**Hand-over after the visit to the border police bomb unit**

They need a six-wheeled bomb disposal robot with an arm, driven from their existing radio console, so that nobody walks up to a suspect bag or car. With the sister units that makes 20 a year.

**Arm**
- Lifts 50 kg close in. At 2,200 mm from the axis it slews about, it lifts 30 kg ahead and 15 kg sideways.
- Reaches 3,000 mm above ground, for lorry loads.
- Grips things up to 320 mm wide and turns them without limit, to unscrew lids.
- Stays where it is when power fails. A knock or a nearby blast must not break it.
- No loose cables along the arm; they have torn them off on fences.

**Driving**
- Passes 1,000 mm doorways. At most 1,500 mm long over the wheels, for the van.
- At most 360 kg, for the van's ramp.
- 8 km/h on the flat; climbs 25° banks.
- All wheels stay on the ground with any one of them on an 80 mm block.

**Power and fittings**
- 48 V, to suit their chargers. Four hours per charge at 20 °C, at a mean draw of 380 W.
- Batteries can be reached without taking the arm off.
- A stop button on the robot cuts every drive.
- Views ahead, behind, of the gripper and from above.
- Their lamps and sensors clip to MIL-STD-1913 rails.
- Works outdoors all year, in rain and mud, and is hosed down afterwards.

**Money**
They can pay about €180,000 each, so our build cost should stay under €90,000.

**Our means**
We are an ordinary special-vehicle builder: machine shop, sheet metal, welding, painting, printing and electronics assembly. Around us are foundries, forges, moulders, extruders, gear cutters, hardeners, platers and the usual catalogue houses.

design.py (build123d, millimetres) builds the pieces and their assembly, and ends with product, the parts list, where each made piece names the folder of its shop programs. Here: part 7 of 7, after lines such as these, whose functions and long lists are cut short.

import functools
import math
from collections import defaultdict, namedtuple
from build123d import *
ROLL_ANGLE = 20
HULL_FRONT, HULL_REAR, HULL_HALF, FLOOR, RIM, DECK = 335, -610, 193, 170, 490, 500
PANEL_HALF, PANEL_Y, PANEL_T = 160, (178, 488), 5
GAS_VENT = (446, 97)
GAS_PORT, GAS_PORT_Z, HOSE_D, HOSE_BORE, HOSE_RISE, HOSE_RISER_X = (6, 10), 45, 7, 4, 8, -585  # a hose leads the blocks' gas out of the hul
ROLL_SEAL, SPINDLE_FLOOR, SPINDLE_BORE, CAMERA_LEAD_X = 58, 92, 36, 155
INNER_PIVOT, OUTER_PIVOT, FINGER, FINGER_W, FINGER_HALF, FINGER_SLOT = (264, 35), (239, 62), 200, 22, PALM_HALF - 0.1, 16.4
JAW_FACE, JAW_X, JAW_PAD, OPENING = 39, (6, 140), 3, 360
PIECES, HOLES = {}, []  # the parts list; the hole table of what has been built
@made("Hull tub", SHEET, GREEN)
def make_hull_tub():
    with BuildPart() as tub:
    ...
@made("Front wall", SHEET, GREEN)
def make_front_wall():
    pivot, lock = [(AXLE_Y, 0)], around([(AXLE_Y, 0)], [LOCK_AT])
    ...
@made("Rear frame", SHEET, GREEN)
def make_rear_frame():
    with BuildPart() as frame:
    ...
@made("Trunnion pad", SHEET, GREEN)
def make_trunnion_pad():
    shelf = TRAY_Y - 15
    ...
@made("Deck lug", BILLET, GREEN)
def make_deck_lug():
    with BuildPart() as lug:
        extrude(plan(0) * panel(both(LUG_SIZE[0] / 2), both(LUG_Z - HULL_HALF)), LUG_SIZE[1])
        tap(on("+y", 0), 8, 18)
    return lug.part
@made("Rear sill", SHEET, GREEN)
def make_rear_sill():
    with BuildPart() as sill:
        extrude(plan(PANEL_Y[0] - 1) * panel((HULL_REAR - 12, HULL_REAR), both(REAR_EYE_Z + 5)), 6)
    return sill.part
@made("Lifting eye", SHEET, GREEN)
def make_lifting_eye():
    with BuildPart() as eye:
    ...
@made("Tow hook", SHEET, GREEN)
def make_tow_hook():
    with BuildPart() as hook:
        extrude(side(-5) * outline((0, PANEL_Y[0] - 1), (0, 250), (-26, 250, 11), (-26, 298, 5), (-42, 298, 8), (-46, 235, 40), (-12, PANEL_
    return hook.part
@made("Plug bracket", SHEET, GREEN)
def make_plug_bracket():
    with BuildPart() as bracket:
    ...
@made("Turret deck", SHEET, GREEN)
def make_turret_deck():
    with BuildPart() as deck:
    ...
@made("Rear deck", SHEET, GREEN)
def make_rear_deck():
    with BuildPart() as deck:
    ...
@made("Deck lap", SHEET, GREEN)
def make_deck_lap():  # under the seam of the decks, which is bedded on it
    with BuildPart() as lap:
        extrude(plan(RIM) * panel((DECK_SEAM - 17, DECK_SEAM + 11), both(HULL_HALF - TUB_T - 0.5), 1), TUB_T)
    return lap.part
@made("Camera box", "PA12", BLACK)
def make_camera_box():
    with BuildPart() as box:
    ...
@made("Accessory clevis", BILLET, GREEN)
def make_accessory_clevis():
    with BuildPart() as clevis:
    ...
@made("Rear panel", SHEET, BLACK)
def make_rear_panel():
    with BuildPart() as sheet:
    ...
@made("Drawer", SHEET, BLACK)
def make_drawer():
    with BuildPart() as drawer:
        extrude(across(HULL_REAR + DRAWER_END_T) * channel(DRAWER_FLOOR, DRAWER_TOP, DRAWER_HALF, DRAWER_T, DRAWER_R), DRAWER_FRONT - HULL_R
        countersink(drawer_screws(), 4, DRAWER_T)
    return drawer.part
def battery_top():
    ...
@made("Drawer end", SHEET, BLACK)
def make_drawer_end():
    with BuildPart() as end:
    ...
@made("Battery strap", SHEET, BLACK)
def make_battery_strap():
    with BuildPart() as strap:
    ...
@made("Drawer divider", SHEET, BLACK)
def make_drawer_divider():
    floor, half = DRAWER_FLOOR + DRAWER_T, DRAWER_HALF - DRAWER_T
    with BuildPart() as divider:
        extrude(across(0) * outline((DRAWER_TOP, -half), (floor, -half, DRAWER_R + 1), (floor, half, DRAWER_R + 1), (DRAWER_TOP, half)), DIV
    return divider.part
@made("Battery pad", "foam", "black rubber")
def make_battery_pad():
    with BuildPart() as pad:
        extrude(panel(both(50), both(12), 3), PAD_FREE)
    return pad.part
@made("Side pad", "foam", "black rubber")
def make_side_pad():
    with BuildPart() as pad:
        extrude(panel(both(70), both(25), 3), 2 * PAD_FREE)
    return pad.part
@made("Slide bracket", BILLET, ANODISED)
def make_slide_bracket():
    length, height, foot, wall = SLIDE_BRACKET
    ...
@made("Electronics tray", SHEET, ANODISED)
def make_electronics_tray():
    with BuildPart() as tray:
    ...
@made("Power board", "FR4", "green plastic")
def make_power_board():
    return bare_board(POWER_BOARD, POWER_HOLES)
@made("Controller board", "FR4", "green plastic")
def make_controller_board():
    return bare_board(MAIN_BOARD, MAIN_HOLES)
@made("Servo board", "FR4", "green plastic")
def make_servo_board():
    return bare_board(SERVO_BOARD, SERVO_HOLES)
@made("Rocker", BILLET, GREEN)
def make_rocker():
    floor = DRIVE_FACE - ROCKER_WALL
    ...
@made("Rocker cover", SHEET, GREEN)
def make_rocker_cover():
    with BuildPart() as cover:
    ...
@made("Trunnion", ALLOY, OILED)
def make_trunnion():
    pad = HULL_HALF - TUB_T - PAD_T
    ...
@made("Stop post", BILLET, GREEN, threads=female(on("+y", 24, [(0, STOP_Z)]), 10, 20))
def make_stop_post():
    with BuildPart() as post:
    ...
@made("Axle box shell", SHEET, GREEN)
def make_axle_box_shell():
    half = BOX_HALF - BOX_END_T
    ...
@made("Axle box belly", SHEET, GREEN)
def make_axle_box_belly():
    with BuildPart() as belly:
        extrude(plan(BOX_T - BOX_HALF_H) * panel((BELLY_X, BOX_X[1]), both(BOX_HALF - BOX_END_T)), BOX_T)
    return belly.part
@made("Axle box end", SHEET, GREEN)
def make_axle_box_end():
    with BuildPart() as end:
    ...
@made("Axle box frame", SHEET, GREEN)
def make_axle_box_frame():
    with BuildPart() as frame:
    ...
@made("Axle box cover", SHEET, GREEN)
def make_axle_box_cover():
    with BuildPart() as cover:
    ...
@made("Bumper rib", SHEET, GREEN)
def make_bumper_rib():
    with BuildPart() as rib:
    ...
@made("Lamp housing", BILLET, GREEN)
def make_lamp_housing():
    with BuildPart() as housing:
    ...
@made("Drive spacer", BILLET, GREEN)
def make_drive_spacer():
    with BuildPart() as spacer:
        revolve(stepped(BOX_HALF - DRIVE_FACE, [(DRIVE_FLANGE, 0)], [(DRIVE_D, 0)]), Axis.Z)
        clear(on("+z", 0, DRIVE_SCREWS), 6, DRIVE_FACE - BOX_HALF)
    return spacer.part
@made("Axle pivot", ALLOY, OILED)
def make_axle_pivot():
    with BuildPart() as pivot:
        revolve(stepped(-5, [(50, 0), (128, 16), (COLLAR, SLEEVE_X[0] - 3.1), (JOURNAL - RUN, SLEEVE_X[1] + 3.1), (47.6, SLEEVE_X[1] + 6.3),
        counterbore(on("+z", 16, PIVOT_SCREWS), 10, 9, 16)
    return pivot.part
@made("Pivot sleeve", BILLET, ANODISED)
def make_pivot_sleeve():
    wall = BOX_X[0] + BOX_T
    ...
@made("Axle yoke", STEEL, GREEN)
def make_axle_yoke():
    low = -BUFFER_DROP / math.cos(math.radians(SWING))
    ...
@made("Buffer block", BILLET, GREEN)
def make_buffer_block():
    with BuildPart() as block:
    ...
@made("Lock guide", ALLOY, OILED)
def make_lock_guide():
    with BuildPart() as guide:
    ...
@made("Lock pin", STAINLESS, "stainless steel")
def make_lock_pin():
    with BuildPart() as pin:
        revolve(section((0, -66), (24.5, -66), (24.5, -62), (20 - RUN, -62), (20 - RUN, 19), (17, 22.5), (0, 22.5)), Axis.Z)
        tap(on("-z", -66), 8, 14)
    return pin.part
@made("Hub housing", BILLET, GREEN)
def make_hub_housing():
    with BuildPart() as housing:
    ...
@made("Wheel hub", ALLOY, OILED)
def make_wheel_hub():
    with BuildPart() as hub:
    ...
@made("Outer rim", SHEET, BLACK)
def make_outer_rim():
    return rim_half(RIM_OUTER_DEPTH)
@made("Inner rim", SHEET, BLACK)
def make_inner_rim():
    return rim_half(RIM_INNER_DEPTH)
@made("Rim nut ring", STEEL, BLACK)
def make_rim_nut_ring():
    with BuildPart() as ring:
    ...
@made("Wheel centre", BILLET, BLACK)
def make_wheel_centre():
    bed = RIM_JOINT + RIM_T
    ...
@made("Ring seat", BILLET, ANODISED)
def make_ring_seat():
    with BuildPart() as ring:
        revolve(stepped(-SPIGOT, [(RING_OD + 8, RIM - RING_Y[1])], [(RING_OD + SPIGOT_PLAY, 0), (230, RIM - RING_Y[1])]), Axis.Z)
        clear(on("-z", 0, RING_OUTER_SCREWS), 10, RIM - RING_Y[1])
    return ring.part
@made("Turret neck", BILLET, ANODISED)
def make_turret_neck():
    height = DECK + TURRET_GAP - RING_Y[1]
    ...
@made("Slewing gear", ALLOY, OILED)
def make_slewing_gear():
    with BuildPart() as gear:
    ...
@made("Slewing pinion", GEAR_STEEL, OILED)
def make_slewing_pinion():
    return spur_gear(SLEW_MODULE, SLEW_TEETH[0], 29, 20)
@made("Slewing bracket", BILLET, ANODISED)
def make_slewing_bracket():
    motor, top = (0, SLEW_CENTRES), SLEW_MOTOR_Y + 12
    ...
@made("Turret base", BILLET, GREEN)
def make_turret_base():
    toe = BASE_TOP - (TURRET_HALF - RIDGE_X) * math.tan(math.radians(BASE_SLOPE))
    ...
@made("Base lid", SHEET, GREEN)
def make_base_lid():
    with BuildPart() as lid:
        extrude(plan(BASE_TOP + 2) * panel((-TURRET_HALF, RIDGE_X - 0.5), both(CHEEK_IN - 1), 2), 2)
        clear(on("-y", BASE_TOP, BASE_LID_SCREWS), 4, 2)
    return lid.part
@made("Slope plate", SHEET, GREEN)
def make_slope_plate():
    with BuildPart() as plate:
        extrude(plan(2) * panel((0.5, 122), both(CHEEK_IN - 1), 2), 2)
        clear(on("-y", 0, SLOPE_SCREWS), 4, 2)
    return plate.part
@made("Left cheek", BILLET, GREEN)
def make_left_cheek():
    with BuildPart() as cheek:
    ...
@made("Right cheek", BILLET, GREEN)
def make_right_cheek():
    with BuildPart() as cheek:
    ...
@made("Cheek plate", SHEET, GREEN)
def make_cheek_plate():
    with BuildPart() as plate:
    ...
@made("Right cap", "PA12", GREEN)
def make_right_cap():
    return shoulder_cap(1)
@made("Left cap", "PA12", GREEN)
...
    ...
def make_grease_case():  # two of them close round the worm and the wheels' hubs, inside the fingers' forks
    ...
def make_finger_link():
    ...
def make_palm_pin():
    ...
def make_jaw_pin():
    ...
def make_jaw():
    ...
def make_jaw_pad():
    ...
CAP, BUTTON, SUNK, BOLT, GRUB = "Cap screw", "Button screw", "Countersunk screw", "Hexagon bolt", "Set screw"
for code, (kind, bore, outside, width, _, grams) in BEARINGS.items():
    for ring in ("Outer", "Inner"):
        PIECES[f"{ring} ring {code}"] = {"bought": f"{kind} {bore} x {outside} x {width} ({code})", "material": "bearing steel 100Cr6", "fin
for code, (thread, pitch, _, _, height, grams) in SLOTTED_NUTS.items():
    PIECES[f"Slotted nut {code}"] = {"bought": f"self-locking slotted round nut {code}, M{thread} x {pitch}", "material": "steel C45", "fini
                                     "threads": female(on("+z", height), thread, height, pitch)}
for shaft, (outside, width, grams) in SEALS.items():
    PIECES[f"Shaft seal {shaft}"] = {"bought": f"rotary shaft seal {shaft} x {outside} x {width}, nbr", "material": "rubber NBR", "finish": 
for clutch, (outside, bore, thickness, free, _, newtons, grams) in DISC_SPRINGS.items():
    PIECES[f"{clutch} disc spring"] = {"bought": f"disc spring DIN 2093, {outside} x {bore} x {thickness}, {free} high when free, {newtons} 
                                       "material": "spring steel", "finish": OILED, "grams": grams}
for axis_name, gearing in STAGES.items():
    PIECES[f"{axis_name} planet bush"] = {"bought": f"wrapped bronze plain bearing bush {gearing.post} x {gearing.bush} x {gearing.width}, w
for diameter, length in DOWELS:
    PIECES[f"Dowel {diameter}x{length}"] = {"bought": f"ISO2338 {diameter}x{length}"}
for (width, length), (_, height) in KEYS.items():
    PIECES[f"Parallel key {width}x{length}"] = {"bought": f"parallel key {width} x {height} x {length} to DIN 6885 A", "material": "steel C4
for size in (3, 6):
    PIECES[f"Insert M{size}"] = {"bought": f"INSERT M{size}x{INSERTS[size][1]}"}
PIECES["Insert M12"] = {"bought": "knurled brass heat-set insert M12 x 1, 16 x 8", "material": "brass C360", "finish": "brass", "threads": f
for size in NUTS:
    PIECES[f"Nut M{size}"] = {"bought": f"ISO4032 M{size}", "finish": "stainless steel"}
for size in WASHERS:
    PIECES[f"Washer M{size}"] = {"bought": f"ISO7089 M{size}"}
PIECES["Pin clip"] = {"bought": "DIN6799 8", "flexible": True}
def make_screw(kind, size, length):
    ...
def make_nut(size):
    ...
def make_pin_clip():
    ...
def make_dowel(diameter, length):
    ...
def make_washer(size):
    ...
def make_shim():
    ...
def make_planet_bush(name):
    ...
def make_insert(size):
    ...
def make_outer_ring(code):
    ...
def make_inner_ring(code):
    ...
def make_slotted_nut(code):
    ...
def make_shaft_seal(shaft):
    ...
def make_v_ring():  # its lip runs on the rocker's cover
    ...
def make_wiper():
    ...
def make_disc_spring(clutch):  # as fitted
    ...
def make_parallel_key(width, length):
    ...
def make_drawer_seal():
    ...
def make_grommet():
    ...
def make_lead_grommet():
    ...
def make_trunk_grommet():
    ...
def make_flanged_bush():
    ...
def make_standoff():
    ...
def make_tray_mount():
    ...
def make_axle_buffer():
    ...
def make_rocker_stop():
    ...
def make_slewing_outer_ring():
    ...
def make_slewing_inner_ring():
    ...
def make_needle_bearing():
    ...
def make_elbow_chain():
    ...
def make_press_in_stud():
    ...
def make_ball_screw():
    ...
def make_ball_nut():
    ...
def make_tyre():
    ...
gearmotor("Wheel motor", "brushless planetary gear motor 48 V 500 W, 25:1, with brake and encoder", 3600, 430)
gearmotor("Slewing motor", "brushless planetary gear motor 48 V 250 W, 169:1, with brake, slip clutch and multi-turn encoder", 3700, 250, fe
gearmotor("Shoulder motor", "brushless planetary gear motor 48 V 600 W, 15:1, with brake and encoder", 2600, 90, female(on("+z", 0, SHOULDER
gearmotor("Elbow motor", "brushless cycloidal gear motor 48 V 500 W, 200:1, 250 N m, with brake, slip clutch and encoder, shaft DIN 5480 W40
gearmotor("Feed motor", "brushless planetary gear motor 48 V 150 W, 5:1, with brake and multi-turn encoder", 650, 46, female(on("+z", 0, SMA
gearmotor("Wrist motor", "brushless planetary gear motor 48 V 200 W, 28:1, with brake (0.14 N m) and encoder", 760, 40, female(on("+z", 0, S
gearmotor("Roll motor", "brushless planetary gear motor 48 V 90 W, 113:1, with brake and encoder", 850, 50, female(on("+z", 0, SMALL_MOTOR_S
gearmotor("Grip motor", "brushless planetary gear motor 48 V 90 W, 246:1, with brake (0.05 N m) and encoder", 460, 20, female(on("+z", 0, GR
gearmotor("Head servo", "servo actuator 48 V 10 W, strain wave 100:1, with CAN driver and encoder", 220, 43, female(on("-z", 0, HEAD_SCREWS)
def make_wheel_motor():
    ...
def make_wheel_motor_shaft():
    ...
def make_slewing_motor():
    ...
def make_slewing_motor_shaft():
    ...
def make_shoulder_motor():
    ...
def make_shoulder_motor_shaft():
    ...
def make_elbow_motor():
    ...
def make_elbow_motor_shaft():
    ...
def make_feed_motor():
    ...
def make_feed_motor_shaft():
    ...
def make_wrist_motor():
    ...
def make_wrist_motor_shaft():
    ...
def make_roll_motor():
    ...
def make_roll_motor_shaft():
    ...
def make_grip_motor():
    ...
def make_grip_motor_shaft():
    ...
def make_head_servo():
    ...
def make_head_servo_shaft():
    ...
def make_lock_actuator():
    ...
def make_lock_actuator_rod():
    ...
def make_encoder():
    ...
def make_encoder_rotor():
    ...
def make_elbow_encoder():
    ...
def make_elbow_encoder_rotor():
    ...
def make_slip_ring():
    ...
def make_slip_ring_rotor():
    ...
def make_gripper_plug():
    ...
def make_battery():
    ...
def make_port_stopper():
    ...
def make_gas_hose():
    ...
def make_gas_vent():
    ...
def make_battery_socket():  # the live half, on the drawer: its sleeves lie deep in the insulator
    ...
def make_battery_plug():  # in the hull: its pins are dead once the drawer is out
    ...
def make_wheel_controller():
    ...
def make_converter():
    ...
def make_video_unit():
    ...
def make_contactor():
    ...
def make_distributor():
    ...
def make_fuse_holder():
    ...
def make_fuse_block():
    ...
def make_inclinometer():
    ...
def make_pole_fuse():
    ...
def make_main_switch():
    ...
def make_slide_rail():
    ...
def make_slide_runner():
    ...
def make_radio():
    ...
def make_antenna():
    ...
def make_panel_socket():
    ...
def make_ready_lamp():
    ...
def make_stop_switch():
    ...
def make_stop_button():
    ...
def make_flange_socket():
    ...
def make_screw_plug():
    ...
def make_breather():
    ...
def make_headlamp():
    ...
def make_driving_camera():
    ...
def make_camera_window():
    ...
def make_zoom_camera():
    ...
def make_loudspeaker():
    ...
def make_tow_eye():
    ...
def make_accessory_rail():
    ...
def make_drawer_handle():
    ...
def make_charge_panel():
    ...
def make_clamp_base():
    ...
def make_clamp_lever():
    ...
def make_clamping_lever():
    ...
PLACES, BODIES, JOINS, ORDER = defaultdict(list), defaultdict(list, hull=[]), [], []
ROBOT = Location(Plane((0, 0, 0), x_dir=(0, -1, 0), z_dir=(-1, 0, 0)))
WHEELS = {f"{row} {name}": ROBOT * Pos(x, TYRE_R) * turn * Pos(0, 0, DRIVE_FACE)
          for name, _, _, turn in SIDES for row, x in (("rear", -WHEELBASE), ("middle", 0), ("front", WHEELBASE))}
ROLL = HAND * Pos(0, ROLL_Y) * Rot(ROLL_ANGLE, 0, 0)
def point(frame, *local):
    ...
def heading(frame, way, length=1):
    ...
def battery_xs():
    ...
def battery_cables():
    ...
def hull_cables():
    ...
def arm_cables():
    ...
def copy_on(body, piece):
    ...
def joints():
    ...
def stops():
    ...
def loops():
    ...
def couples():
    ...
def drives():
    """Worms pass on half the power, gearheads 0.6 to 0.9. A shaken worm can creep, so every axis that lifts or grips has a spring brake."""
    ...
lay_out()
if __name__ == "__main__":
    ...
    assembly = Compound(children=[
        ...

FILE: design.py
        *[place * make_worm_carrier() for place in PLACES["Worm carrier"]],  # Worm carrier
        *[place * make_worm_steady() for place in PLACES["Worm steady"]],  # Worm steady
        *[place * make_shoulder_worm() for place in PLACES["Shoulder worm"]],  # Shoulder worm
        *[place * make_shoulder_pinion() for place in PLACES["Shoulder pinion"]],  # Shoulder pinion
        *[place * make_shoulder_spur_gear() for place in PLACES["Shoulder spur gear"]],  # Shoulder spur gear
        *[place * make_shoulder_worm_wheel() for place in PLACES["Shoulder worm wheel"]],  # Shoulder worm wheel
        *[place * make_clutch_plate() for place in PLACES["Clutch plate"]],  # Clutch plate
        *[place * make_shoulder_clutch_hub() for place in PLACES["Shoulder clutch hub"]],  # Shoulder clutch hub
        *[place * make_shoulder_shaft() for place in PLACES["Shoulder shaft"]],  # Shoulder shaft
        *[place * make_shoulder_planet() for place in PLACES["Shoulder planet"]],  # Shoulder planet
        *[place * make_shoulder_ring_gear() for place in PLACES["Shoulder ring gear"]],  # Shoulder ring gear
        *[place * make_shoulder_planet_carrier() for place in PLACES["Shoulder planet carrier"]],  # Shoulder planet carrier
        *[place * make_felt_ring() for place in PLACES["Felt ring"]],  # Felt ring
        *[place * make_bearing_lid() for place in PLACES["Bearing lid"]],  # Bearing lid
        *[place * make_shoulder_guard() for place in PLACES["Shoulder guard"]],  # Shoulder guard
        *[place * make_right_beam() for place in PLACES["Right beam"]],  # Right beam
        *[place * make_left_beam() for place in PLACES["Left beam"]],  # Left beam
        *[place * make_right_beam_cover() for place in PLACES["Right beam cover"]],  # Right beam cover
        *[place * make_left_beam_cover() for place in PLACES["Left beam cover"]],  # Left beam cover
        *[place * make_elbow_cap() for place in PLACES["Elbow cap"]],  # Elbow cap
        *[place * make_saddle() for place in PLACES["Saddle"]],  # Saddle
        *[place * make_link_web() for place in PLACES["Link web"]],  # Link web
        *[place * make_elbow_drive_housing() for place in PLACES["Elbow drive housing"]],  # Elbow drive housing
        *[place * make_drive_sprocket() for place in PLACES["Drive sprocket"]],  # Drive sprocket
        *[place * make_sprocket_bush() for place in PLACES["Sprocket bush"]],  # Sprocket bush
        *[place * make_elbow_sprocket() for place in PLACES["Elbow sprocket"]],  # Elbow sprocket
        *[place * make_chain_tensioner() for place in PLACES["Chain tensioner"]],  # Chain tensioner
        *[place * make_press_in_stud() for place in PLACES["Press-in stud"]],  # Press-in stud
        *[place * make_washer(8) for place in PLACES["Washer M8"]],  # Washer M8
        *[place * make_nut(8) for place in PLACES["Nut M8"]],  # Nut M8
        *[place * make_elbow_shaft() for place in PLACES["Elbow shaft"]],  # Elbow shaft
        *[place * make_elbow_planet() for place in PLACES["Elbow planet"]],  # Elbow planet
        *[place * make_elbow_ring_gear() for place in PLACES["Elbow ring gear"]],  # Elbow ring gear
        *[place * make_elbow_planet_carrier() for place in PLACES["Elbow planet carrier"]],  # Elbow planet carrier
        *[place * make_elbow_hub() for place in PLACES["Elbow hub"]],  # Elbow hub
        *[place * make_right_forearm_half() for place in PLACES["Right forearm half"]],  # Right forearm half
        *[place * make_left_forearm_half() for place in PLACES["Left forearm half"]],  # Left forearm half
        *[place * make_elbow_cover() for place in PLACES["Elbow cover"]],  # Elbow cover
        *[place * make_outer_tube() for place in PLACES["Outer tube"]],  # Outer tube
        *[place * make_guide_key() for place in PLACES["Guide key"]],  # Guide key
        *[place * make_stop_sleeve() for place in PLACES["Stop sleeve"]],  # Stop sleeve
        *[place * make_tube_bush() for place in PLACES["Tube bush"]],  # Tube bush
        *[place * make_inner_tube() for place in PLACES["Inner tube"]],  # Inner tube
        *[place * make_tube_tail() for place in PLACES["Tube tail"]],  # Tube tail
        *[place * make_conduit() for place in PLACES["Conduit"]],  # Conduit
        *[place * make_conduit_holder() for place in PLACES["Conduit holder"]],  # Conduit holder
        *[place * make_bulkhead() for place in PLACES["Bulkhead"]],  # Bulkhead
        *[place * make_feed_gear() for place in PLACES["Feed gear"]],  # Feed gear
        *[place * make_feed_guard() for place in PLACES["Feed guard"]],  # Feed guard
        *[place * make_mast_foot() for place in PLACES["Mast foot"]],  # Mast foot
        *[place * make_mast_lug() for place in PLACES["Mast lug"]],  # Mast lug
        *[place * make_mast_tube() for place in PLACES["Mast tube"]],  # Mast tube
        *[place * make_mast_socket() for place in PLACES["Mast socket"]],  # Mast socket
        *[place * make_pan_housing() for place in PLACES["Pan housing"]],  # Pan housing
        *[place * make_camera_yoke() for place in PLACES["Camera yoke"]],  # Camera yoke
        *[place * make_tube_socket() for place in PLACES["Tube socket"]],  # Tube socket
        *[place * make_wrist_back_plate() for place in PLACES["Wrist back plate"]],  # Wrist back plate
        *[place * make_wrist_gear_arm() for place in PLACES["Wrist gear arm"]],  # Wrist gear arm
        *[place * make_wrist_cable_arm() for place in PLACES["Wrist cable arm"]],  # Wrist cable arm
        *[place * make_cable_arm_cover() for place in PLACES["Cable arm cover"]],  # Cable arm cover
        *[place * make_wrist_motor_cover() for place in PLACES["Wrist motor cover"]],  # Wrist motor cover
        *[place * make_socket_plate() for place in PLACES["Socket plate"]],  # Socket plate
        *[place * make_worm_cap() for place in PLACES["Worm cap"]],  # Worm cap
        *[place * make_wrist_lid() for place in PLACES["Wrist lid"]],  # Wrist lid
        *[place * make_wrist_motor_plate() for place in PLACES["Wrist motor plate"]],  # Wrist motor plate
        *[place * make_wrist_worm() for place in PLACES["Wrist worm"]],  # Wrist worm
        *[place * make_wrist_worm_wheel() for place in PLACES["Wrist worm wheel"]],  # Wrist worm wheel
        *[place * make_wrist_clutch_plate() for place in PLACES["Wrist clutch plate"]],  # Wrist clutch plate
        *[place * make_wrist_clutch_hub() for place in PLACES["Wrist clutch hub"]],  # Wrist clutch hub
        *[place * make_wrist_drive_shaft() for place in PLACES["Wrist drive shaft"]],  # Wrist drive shaft
        *[place * make_wrist_planet() for place in PLACES["Wrist planet"]],  # Wrist planet
        *[place * make_wrist_ring_gear() for place in PLACES["Wrist ring gear"]],  # Wrist ring gear
        *[place * make_wrist_planet_carrier() for place in PLACES["Wrist planet carrier"]],  # Wrist planet carrier
        *[place * make_wrist_cable_shaft() for place in PLACES["Wrist cable shaft"]],  # Wrist cable shaft
        *[place * make_hand_body() for place in PLACES["Hand body"]],  # Hand body
        *[place * make_hand_cover() for place in PLACES["Hand cover"]],  # Hand cover
        *[place * make_wrist_hood() for place in PLACES["Wrist hood"]],  # Wrist hood
        *[place * make_roll_housing() for place in PLACES["Roll housing"]],  # Roll housing
        *[place * make_bearing_retainer() for place in PLACES["Bearing retainer"]],  # Bearing retainer
        *[place * make_roll_spindle() for place in PLACES["Roll spindle"]],  # Roll spindle
        *[place * make_plug_holder() for place in PLACES["Plug holder"]],  # Plug holder
        *[place * make_roll_pinion() for place in PLACES["Roll pinion"]],  # Roll pinion
        *[place * make_roll_gear() for place in PLACES["Roll gear"]],  # Roll gear
        *[place * make_gripper_base() for place in PLACES["Gripper base"]],  # Gripper base
        *[place * make_gripper_nose() for place in PLACES["Gripper nose"]],  # Gripper nose
        *[place * make_nose_cap() for place in PLACES["Nose cap"]],  # Nose cap
        *[place * make_palm_plate() for place in PLACES["Palm plate"]],  # Palm plate
        *[place * make_grip_worm() for place in PLACES["Grip worm"]],  # Grip worm
        *[place * make_finger_wheel() for place in PLACES["Finger wheel"]],  # Finger wheel
        *[place * make_shear_pin() for place in PLACES["Shear pin"]],  # Shear pin
        *[place * make_grease_case() for place in PLACES["Grease case"]],  # Grease case
        *[place * make_finger_link() for place in PLACES["Finger link"]],  # Finger link
        *[place * make_palm_pin() for place in PLACES["Palm pin"]],  # Palm pin
        *[place * make_jaw_pin() for place in PLACES["Jaw pin"]],  # Jaw pin
        *[place * make_jaw() for place in PLACES["Jaw"]],  # Jaw
        *[place * make_jaw_pad() for place in PLACES["Jaw pad"]],  # Jaw pad
        *[place * make_outer_ring("32007") for place in PLACES["Outer ring 32007"]],  # Outer ring 32007
        *[place * make_inner_ring("32007") for place in PLACES["Inner ring 32007"]],  # Inner ring 32007
        *[place * make_outer_ring("30205") for place in PLACES["Outer ring 30205"]],  # Outer ring 30205
        *[place * make_inner_ring("30205") for place in PLACES["Inner ring 30205"]],  # Inner ring 30205
        *[place * make_outer_ring("RB5013") for place in PLACES["Outer ring RB5013"]],  # Outer ring RB5013
        *[place * make_inner_ring("RB5013") for place in PLACES["Inner ring RB5013"]],  # Inner ring RB5013
        *[place * make_outer_ring("7904") for place in PLACES["Outer ring 7904"]],  # Outer ring 7904
        *[place * make_inner_ring("7904") for place in PLACES["Inner ring 7904"]],  # Inner ring 7904
        *[place * make_outer_ring("7000") for place in PLACES["Outer ring 7000"]],  # Outer ring 7000
        *[place * make_inner_ring("7000") for place in PLACES["Inner ring 7000"]],  # Inner ring 7000
        *[place * make_outer_ring("7002") for place in PLACES["Outer ring 7002"]],  # Outer ring 7002
        *[place * make_inner_ring("7002") for place in PLACES["Inner ring 7002"]],  # Inner ring 7002

        *[place * make_outer_ring("6002") for place in PLACES["Outer ring 6002"]],  # Outer ring 6002
        *[place * make_inner_ring("6002") for place in PLACES["Inner ring 6002"]],  # Inner ring 6002
        *[place * make_outer_ring("6006") for place in PLACES["Outer ring 6006"]],  # Outer ring 6006
        *[place * make_inner_ring("6006") for place in PLACES["Inner ring 6006"]],  # Inner ring 6006
        *[place * make_outer_ring("6207") for place in PLACES["Outer ring 6207"]],  # Outer ring 6207
        *[place * make_inner_ring("6207") for place in PLACES["Inner ring 6207"]],  # Inner ring 6207
        *[place * make_outer_ring("61906") for place in PLACES["Outer ring 61906"]],  # Outer ring 61906
        *[place * make_inner_ring("61906") for place in PLACES["Inner ring 61906"]],  # Inner ring 61906
        *[place * make_outer_ring("61910") for place in PLACES["Outer ring 61910"]],  # Outer ring 61910
        *[place * make_inner_ring("61910") for place in PLACES["Inner ring 61910"]],  # Inner ring 61910
        *[place * make_outer_ring("61813") for place in PLACES["Outer ring 61813"]],  # Outer ring 61813
        *[place * make_inner_ring("61813") for place in PLACES["Inner ring 61813"]],  # Inner ring 61813
        *[place * make_outer_ring("61816") for place in PLACES["Outer ring 61816"]],  # Outer ring 61816
        *[place * make_inner_ring("61816") for place in PLACES["Inner ring 61816"]],  # Inner ring 61816
        *[place * make_outer_ring("61820") for place in PLACES["Outer ring 61820"]],  # Outer ring 61820
        *[place * make_inner_ring("61820") for place in PLACES["Inner ring 61820"]],  # Inner ring 61820
        *[place * make_outer_ring("61821") for place in PLACES["Outer ring 61821"]],  # Outer ring 61821
        *[place * make_inner_ring("61821") for place in PLACES["Inner ring 61821"]],  # Inner ring 61821
        *[place * make_slotted_nut("KM0") for place in PLACES["Slotted nut KM0"]],  # Slotted nut KM0
        *[place * make_slotted_nut("KM4") for place in PLACES["Slotted nut KM4"]],  # Slotted nut KM4
        *[place * make_slotted_nut("KM7") for place in PLACES["Slotted nut KM7"]],  # Slotted nut KM7
        *[place * make_slotted_nut("KM10") for place in PLACES["Slotted nut KM10"]],  # Slotted nut KM10
        *[place * make_shaft_seal(45) for place in PLACES["Shaft seal 45"]],  # Shaft seal 45
        *[place * make_shaft_seal(ROLL_SEAL) for place in PLACES["Shaft seal 58"]],  # Shaft seal 58
        *[place * make_shaft_seal(200) for place in PLACES["Shaft seal 200"]],  # Shaft seal 200
        *[place * make_disc_spring("Shoulder") for place in PLACES["Shoulder disc spring"]],  # Shoulder disc spring
        *[place * make_disc_spring("Wrist") for place in PLACES["Wrist disc spring"]],  # Wrist disc spring
        *[place * make_planet_bush("Shoulder") for place in PLACES["Shoulder planet bush"]],  # Shoulder planet bush
        *[place * make_planet_bush("Elbow") for place in PLACES["Elbow planet bush"]],  # Elbow planet bush
        *[place * make_planet_bush("Wrist") for place in PLACES["Wrist planet bush"]],  # Wrist planet bush
        *[place * make_dowel(6, 14) for place in PLACES["Dowel 6x14"]],  # Dowel 6x14
        *[place * make_dowel(8, 16) for place in PLACES["Dowel 8x16"]],  # Dowel 8x16
        *[place * make_dowel(8, 20) for place in PLACES["Dowel 8x20"]],  # Dowel 8x20
        *[place * make_dowel(8, 45) for place in PLACES["Dowel 8x45"]],  # Dowel 8x45
        *[place * make_dowel(8, 80) for place in PLACES["Dowel 8x80"]],  # Dowel 8x80
        *[place * make_dowel(10, 20) for place in PLACES["Dowel 10x20"]],  # Dowel 10x20
        *[place * make_dowel(12, 20) for place in PLACES["Dowel 12x20"]],  # Dowel 12x20
        *[place * make_parallel_key(8, 16) for place in PLACES["Parallel key 8x16"]],  # Parallel key 8x16
        *[place * make_parallel_key(3, 10) for place in PLACES["Parallel key 3x10"]],  # Parallel key 3x10
        *[place * make_insert(3) for place in PLACES["Insert M3"]],  # Insert M3
        *[place * make_insert(6) for place in PLACES["Insert M6"]],  # Insert M6
        *[place * make_insert(12) for place in PLACES["Insert M12"]],  # Insert M12
        *[place * make_nut(10) for place in PLACES["Nut M10"]],  # Nut M10
        *[place * make_washer(20) for place in PLACES["Washer M20"]],  # Washer M20
        *[place * make_pin_clip() for place in PLACES["Pin clip"]],  # Pin clip
        *[place * make_shim() for place in PLACES["Shim"]],  # Shim
        *[place * make_v_ring() for place in PLACES["V-ring"]],  # V-ring
        *[place * make_wiper() for place in PLACES["Wiper"]],  # Wiper
        *[place * make_drawer_seal() for place in PLACES["Drawer seal"]],  # Drawer seal
        *[place * make_grommet() for place in PLACES["Grommet"]],  # Grommet
        *[place * make_lead_grommet() for place in PLACES["Lead grommet"]],  # Lead grommet
        *[place * make_trunk_grommet() for place in PLACES["Trunk grommet"]],  # Trunk grommet
        *[place * make_flanged_bush() for place in PLACES["Flanged bush"]],  # Flanged bush
        *[place * make_standoff() for place in PLACES["Standoff"]],  # Standoff
        *[place * make_tray_mount() for place in PLACES["Tray mount"]],  # Tray mount
        *[place * make_axle_buffer() for place in PLACES["Axle buffer"]],  # Axle buffer
        *[place * make_rocker_stop() for place in PLACES["Rocker stop"]],  # Rocker stop
        *[place * make_slewing_outer_ring() for place in PLACES["Slewing outer ring"]],  # Slewing outer ring
        *[place * make_slewing_inner_ring() for place in PLACES["Slewing inner ring"]],  # Slewing inner ring
        *[place * make_needle_bearing() for place in PLACES["Needle bearing"]],  # Needle bearing
        *[place * make_elbow_chain() for place in PLACES["Elbow chain"]],  # Elbow chain
        *[place * make_ball_screw() for place in PLACES["Ball screw"]],  # Ball screw
        *[place * make_ball_nut() for place in PLACES["Ball nut"]],  # Ball nut
        *[place * make_tyre() for place in PLACES["Tyre"]],  # Tyre
        *[place * make_wheel_motor() for place in PLACES["Wheel motor"]],  # Wheel motor
        *[place * make_wheel_motor_shaft() for place in PLACES["Wheel motor shaft"]],  # Wheel motor shaft
        *[place * make_slewing_motor() for place in PLACES["Slewing motor"]],  # Slewing motor
        *[place * make_slewing_motor_shaft() for place in PLACES["Slewing motor shaft"]],  # Slewing motor shaft
        *[place * make_shoulder_motor() for place in PLACES["Shoulder motor"]],  # Shoulder motor
        *[place * make_shoulder_motor_shaft() for place in PLACES["Shoulder motor shaft"]],  # Shoulder motor shaft
        *[place * make_elbow_motor() for place in PLACES["Elbow motor"]],  # Elbow motor
        *[place * make_elbow_motor_shaft() for place in PLACES["Elbow motor shaft"]],  # Elbow motor shaft
        *[place * make_feed_motor() for place in PLACES["Feed motor"]],  # Feed motor
        *[place * make_feed_motor_shaft() for place in PLACES["Feed motor shaft"]],  # Feed motor shaft
        *[place * make_wrist_motor() for place in PLACES["Wrist motor"]],  # Wrist motor
        *[place * make_wrist_motor_shaft() for place in PLACES["Wrist motor shaft"]],  # Wrist motor shaft
        *[place * make_roll_motor() for place in PLACES["Roll motor"]],  # Roll motor
        *[place * make_roll_motor_shaft() for place in PLACES["Roll motor shaft"]],  # Roll motor shaft
        *[place * make_grip_motor() for place in PLACES["Grip motor"]],  # Grip motor
        *[place * make_grip_motor_shaft() for place in PLACES["Grip motor shaft"]],  # Grip motor shaft
        *[place * make_head_servo() for place in PLACES["Head servo"]],  # Head servo
        *[place * make_head_servo_shaft() for place in PLACES["Head servo shaft"]],  # Head servo shaft
        *[place * make_lock_actuator() for place in PLACES["Lock actuator"]],  # Lock actuator
        *[place * make_lock_actuator_rod() for place in PLACES["Lock actuator rod"]],  # Lock actuator rod
        *[place * make_encoder() for place in PLACES["Encoder"]],  # Encoder
        *[place * make_encoder_rotor() for place in PLACES["Encoder rotor"]],  # Encoder rotor
        *[place * make_elbow_encoder() for place in PLACES["Elbow encoder"]],  # Elbow encoder
        *[place * make_elbow_encoder_rotor() for place in PLACES["Elbow encoder rotor"]],  # Elbow encoder rotor
        *[place * make_slip_ring() for place in PLACES["Slip ring"]],  # Slip ring
        *[place * make_slip_ring_rotor() for place in PLACES["Slip ring rotor"]],  # Slip ring rotor
        *[place * make_gripper_plug() for place in PLACES["Gripper plug"]],  # Gripper plug
        *[place * make_battery() for place in PLACES["Battery"]],  # Battery
        *[place * make_port_stopper() for place in PLACES["Port stopper"]],  # Port stopper
        *[place * make_gas_hose() for place in PLACES["Gas hose"]],  # Gas hose
        *[place * make_gas_vent() for place in PLACES["Gas vent"]],  # Gas vent
        *[place * make_battery_plug() for place in PLACES["Battery plug"]],  # Battery plug
        *[place * make_battery_socket() for place in PLACES["Battery socket"]],  # Battery socket
        *[place * make_wheel_controller() for place in PLACES["Wheel controller"]],  # Wheel controller
        *[place * make_converter() for place in PLACES["Converter"]],  # Converter
        *[place * make_video_unit() for place in PLACES["Video unit"]],  # Video unit
        *[place * make_contactor() for place in PLACES["Contactor"]],  # Contactor
        *[place * make_distributor() for place in PLACES["Distributor"]],  # Distributor
        *[place * make_fuse_holder() for place in PLACES["Fuse holder"]],  # Fuse holder
        *[place * make_fuse_block() for place in PLACES["Fuse block"]],  # Fuse block
        *[place * make_inclinometer() for place in PLACES["Inclinometer"]],  # Inclinometer
        *[place * make_pole_fuse() for place in PLACES["Pole fuse"]],  # Pole fuse
        *[place * make_main_switch() for place in PLACES["Main switch"]],  # Main switch
        *[place * make_slide_rail() for place in PLACES["Slide rail"]],  # Slide rail
        *[place * make_slide_runner() for place in PLACES["Slide runner"]],  # Slide runner
        *[place * make_radio() for place in PLACES["Radio"]],  # Radio
        *[place * make_antenna() for place in PLACES["Antenna"]],  # Antenna
        *[place * make_panel_socket() for place in PLACES["Panel socket"]],  # Panel socket
        *[place * make_ready_lamp() for place in PLACES["Ready lamp"]],  # Ready lamp
        *[place * make_stop_switch() for place in PLACES["Stop switch"]],  # Stop switch
        *[place * make_stop_button() for place in PLACES["Stop button"]],  # Stop button
        *[place * make_flange_socket() for place in PLACES["Flange socket"]],  # Flange socket
        *[place * make_screw_plug() for place in PLACES["Screw plug"]],  # Screw plug
        *[place * make_breather() for place in PLACES["Breather"]],  # Breather
        *[place * make_headlamp() for place in PLACES["Headlamp"]],  # Headlamp
        *[place * make_driving_camera() for place in PLACES["Driving camera"]],  # Driving camera
        *[place * make_camera_window() for place in PLACES["Camera window"]],  # Camera window
        *[place * make_zoom_camera() for place in PLACES["Zoom camera"]],  # Zoom camera
        *[place * make_loudspeaker() for place in PLACES["Loudspeaker"]],  # Loudspeaker
        *[place * make_tow_eye() for place in PLACES["Tow eye"]],  # Tow eye
        *[place * make_accessory_rail() for place in PLACES["Accessory rail"]],  # Accessory rail
        *[place * make_drawer_handle() for place in PLACES["Drawer handle"]],  # Drawer handle
        *[place * make_charge_panel() for place in PLACES["Charge panel"]],  # Charge panel
        *[place * make_clamp_base() for place in PLACES["Clamp base"]],  # Clamp base
        *[place * make_clamp_lever() for place in PLACES["Clamp lever"]],  # Clamp lever
        *[place * make_clamping_lever() for place in PLACES["Clamping lever"]],  # Clamping lever
        *[place * make_screw(BUTTON, 3, 8) for place in PLACES["Button screw M3x8"]],  # Button screw M3x8
        *[place * make_screw(CAP, 6, 16) for place in PLACES["Cap screw M6x16"]],  # Cap screw M6x16
        *[place * make_screw(CAP, 5, 16) for place in PLACES["Cap screw M5x16"]],  # Cap screw M5x16
        *[place * make_screw(CAP, 5, 25) for place in PLACES["Cap screw M5x25"]],  # Cap screw M5x25
        *[place * make_screw(BUTTON, 6, 25) for place in PLACES["Button screw M6x25"]],  # Button screw M6x25
        *[place * make_screw(CAP, 10, 20) for place in PLACES["Cap screw M10x20"]],  # Cap screw M10x20
        *[place * make_screw(CAP, 6, 30) for place in PLACES["Cap screw M6x30"]],  # Cap screw M6x30
        *[place * make_screw(CAP, 3, 16) for place in PLACES["Cap screw M3x16"]],  # Cap screw M3x16
        *[place * make_screw(BUTTON, 3, 10) for place in PLACES["Button screw M3x10"]],  # Button screw M3x10
        *[place * make_screw(CAP, 6, 20) for place in PLACES["Cap screw M6x20"]],  # Cap screw M6x20
        *[place * make_screw(CAP, 8, 30) for place in PLACES["Cap screw M8x30"]],  # Cap screw M8x30
        *[place * make_screw(CAP, 6, 50) for place in PLACES["Cap screw M6x50"]],  # Cap screw M6x50
        *[place * make_screw(BUTTON, 5, 12) for place in PLACES["Button screw M5x12"]],  # Button screw M5x12
        *[place * make_screw(CAP, 8, 25) for place in PLACES["Cap screw M8x25"]],  # Cap screw M8x25
        *[place * make_screw(CAP, 8, 35) for place in PLACES["Cap screw M8x35"]],  # Cap screw M8x35
        *[place * make_screw(SUNK, 4, 10) for place in PLACES["Countersunk screw M4x10"]],  # Countersunk screw M4x10
        *[place * make_screw(SUNK, 5, 10) for place in PLACES["Countersunk screw M5x10"]],  # Countersunk screw M5x10
        *[place * make_screw(BUTTON, 6, 12) for place in PLACES["Button screw M6x12"]],  # Button screw M6x12
        *[place * make_screw(BUTTON, 5, 10) for place in PLACES["Button screw M5x10"]],  # Button screw M5x10
        *[place * make_screw(CAP, 5, 12) for place in PLACES["Cap screw M5x12"]],  # Cap screw M5x12
        *[place * make_screw(BUTTON, 5, 20) for place in PLACES["Button screw M5x20"]],  # Button screw M5x20
        *[place * make_screw(CAP, 3, 6) for place in PLACES["Cap screw M3x6"]],  # Cap screw M3x6
        *[place * make_screw(CAP, 3, 8) for place in PLACES["Cap screw M3x8"]],  # Cap screw M3x8
        *[place * make_screw(CAP, 5, 10) for place in PLACES["Cap screw M5x10"]],  # Cap screw M5x10
        *[place * make_screw(BUTTON, 4, 12) for place in PLACES["Button screw M4x12"]],  # Button screw M4x12
        *[place * make_screw(CAP, 4, 16) for place in PLACES["Cap screw M4x16"]],  # Cap screw M4x16
        *[place * make_screw(BUTTON, 8, 25) for place in PLACES["Button screw M8x25"]],  # Button screw M8x25
        *[place * make_screw(BUTTON, 6, 20) for place in PLACES["Button screw M6x20"]],  # Button screw M6x20
        *[place * make_screw(BOLT, 10, 25) for place in PLACES["Hexagon bolt M10x25"]],  # Hexagon bolt M10x25
        *[place * make_screw(SUNK, 10, 40) for place in PLACES["Countersunk screw M10x40"]],  # Countersunk screw M10x40
        *[place * make_screw(BUTTON, 4, 10) for place in PLACES["Button screw M4x10"]],  # Button screw M4x10
        *[place * make_screw(SUNK, 8, 25) for place in PLACES["Countersunk screw M8x25"]],  # Countersunk screw M8x25
        *[place * make_screw(BUTTON, 6, 16) for place in PLACES["Button screw M6x16"]],  # Button screw M6x16
        *[place * make_screw(CAP, 10, 30) for place in PLACES["Cap screw M10x30"]],  # Cap screw M10x30
        *[place * make_screw(SUNK, 6, 16) for place in PLACES["Countersunk screw M6x16"]],  # Countersunk screw M6x16
        *[place * make_screw(BUTTON, 4, 6) for place in PLACES["Button screw M4x6"]],  # Button screw M4x6
        *[place * make_screw(CAP, 4, 12) for place in PLACES["Cap screw M4x12"]],  # Cap screw M4x12
        *[place * make_screw(CAP, 5, 20) for place in PLACES["Cap screw M5x20"]],  # Cap screw M5x20
        *[place * make_screw(SUNK, 8, 20) for place in PLACES["Countersunk screw M8x20"]],  # Countersunk screw M8x20
        *[place * make_screw(CAP, 3, 10) for place in PLACES["Cap screw M3x10"]],  # Cap screw M3x10
        *[place * make_screw(CAP, 10, 25) for place in PLACES["Cap screw M10x25"]],  # Cap screw M10x25
        *[place * make_screw(SUNK, 5, 20) for place in PLACES["Countersunk screw M5x20"]],  # Countersunk screw M5x20
        *[place * make_screw(CAP, 8, 70) for place in PLACES["Cap screw M8x70"]],  # Cap screw M8x70
        *[place * make_screw(CAP, 6, 60) for place in PLACES["Cap screw M6x60"]],  # Cap screw M6x60
        *[place * make_screw(CAP, 10, 110) for place in PLACES["Cap screw M10x110"]],  # Cap screw M10x110
        *[place * make_screw(CAP, 10, 70) for place in PLACES["Cap screw M10x70"]],  # Cap screw M10x70
        *[place * make_screw(SUNK, 3, 16) for place in PLACES["Countersunk screw M3x16"]],  # Countersunk screw M3x16
        *[place * make_screw(BUTTON, 4, 16) for place in PLACES["Button screw M4x16"]],  # Button screw M4x16
        *[place * make_screw(SUNK, 5, 16) for place in PLACES["Countersunk screw M5x16"]],  # Countersunk screw M5x16
        *[place * make_screw(BUTTON, 3, 6) for place in PLACES["Button screw M3x6"]],  # Button screw M3x6
        *[place * make_screw(CAP, 4, 10) for place in PLACES["Cap screw M4x10"]],  # Cap screw M4x10
        *[place * make_screw(CAP, 6, 25) for place in PLACES["Cap screw M6x25"]],  # Cap screw M6x25
        *[place * make_screw(GRUB, 6, 30) for place in PLACES["Set screw M6x30"]],  # Set screw M6x30
    ])

    product = {
        "name": "Six-wheeled bomb disposal robot",
        "yearly": 20,

        "pieces": PIECES,
        "bodies": dict(BODIES),
        # Screws go in with threadlocker; decks, fixed covers, the screws through them and the cables in the forearm's bay are bedded on liquid gasket
        "joins": JOINS,
        "joints": joints(),
        "stops": stops(),
        "loops": loops(),
        "couples": couples(),
        "drives": drives(),
        # Load chart: 50 kg close in; 2200 from the turret axis, 30 kg ahead and 15 kg sideways with the axle locked.
        # The controller works the load out from the motor currents, and shortens the reach to the rear, on a slope (inclinometer) and while the lock's end switch is open.
        "tools": [{"on": "Gripper base-1", "at": point(ROLL, INNER_PIVOT[0] + FINGER + JAW_X[1] / 2, 0), "payload_kg": 50}],
        "rolls": {"along": heading(ROBOT, "+x"), "wheels": [[f"{name} wheel", copy_on(f"{name} wheel", "Tyre")] for name in WHEELS]},
        # 48 V, 100 A: four batteries in series, pole fuse, the drawer's socket, the hull's plug, two contactors in series, power board; 25 mm2 leads. The controller holds the drives' sum under that. The charging lead has a 15 A fuse on the same pole.
        #   Six 20 A outlets feed the wheel controllers; each has one hybrid lead (phases, brake, encoder) through a trunnion or the axle pivot.
        #   Four more 20 A outlets, each with a 1.5 mm2 lead of its own, feed servo boards 1 (slewing, 6 A), 2 (shoulder, 15 A) and 3 (elbow, 12 A), and the forearm's fuse block (13.5 A).
        #   There 7.5 A guards board 4 (telescope, 4 A; 0.75 mm2), and 10 A the 1 mm2 cores through distributor 4 (16 A) and the telescope to
        #   boards 7 (wrist), 5 (roll) and 6 (grip, through the slip ring), 9 A together, and to the mast's head servos, 0.5 A. Each board gives 15 A and has one hybrid lead to its motor, brake and encoder.
        # 24 V, 8 A: 7.5 A fuse ahead of the contactors, main switch, converter, controller board; with the switch off the contactors drop and nothing draws current.
        #   From the board: lamps, contactor coils, axle lock, inclinometer, video unit, the hull's sockets and distributor 1.
        # 12 V, 1.5 A: from the video unit over the driving cameras' coaxial leads; it also drives the loudspeaker.
        # The signal trunk (24 V, CAN, radio link, two coaxial lines from the video unit) runs from distributor 1 to 2 (radios), 3 (beam sockets) and 4 (mast socket: zoom camera, and CAN for the head servos).
        #   There it joins 48 V in the telescope's lead to servo board 7 and distributor 5 (wrist sockets; gripper camera through the slip ring).
        # 5 V, 40 mA each: from servo boards 2, 3 and 7 to the shoulder, elbow and wrist encoders.
        # The stop button lies in series with both contactor coils and the axle lock's driver: it cuts these drives, and the spring brakes close. The cameras stay on.
        "cables": battery_cables() + hull_cables() + arm_cables(),
        "order": ORDER,
        "show": [
            {"move": {"roll": 350, "jaws": 55, "gripper roll": -ROLL_ANGLE, "camera tilt": -30}, "seconds": 1.2},
            {"move": {"shoulder": -70, "elbow": 35, "wrist": 15, "telescope": 120}, "seconds": 1.4},
            {"move": {"jaws": 14}, "seconds": 0.6},
            {"move": {"shoulder": -25, "elbow": 45, "wrist": -20, "telescope": -170, "turret": 50, "gripper roll": 70, "camera pan": -50}, "seconds": 1.5},
            {"move": {"roll": 0, "shoulder": 0, "elbow": 0, "wrist": 0, "telescope": 0, "turret": 0, "gripper roll": 0, "jaws": 0, "camera pan": 0, "camera tilt": 0}, "seconds": 1.5}],
        "spec": {"grams": 358000, "volts": 48, "watts": 380, "run_hours": 4,  # mean draw; over four hours lead cells give 0.8 of their charge
                 "flows": [{"of": "gas", "bar": 0.02, "in": point(ROBOT, battery_xs()[-1], battery_top() - 5, GAS_PORT_Z), "out": point(ROBOT, HULL_REAR - PANEL_T, *GAS_VENT), "bore": 2}]},
    }
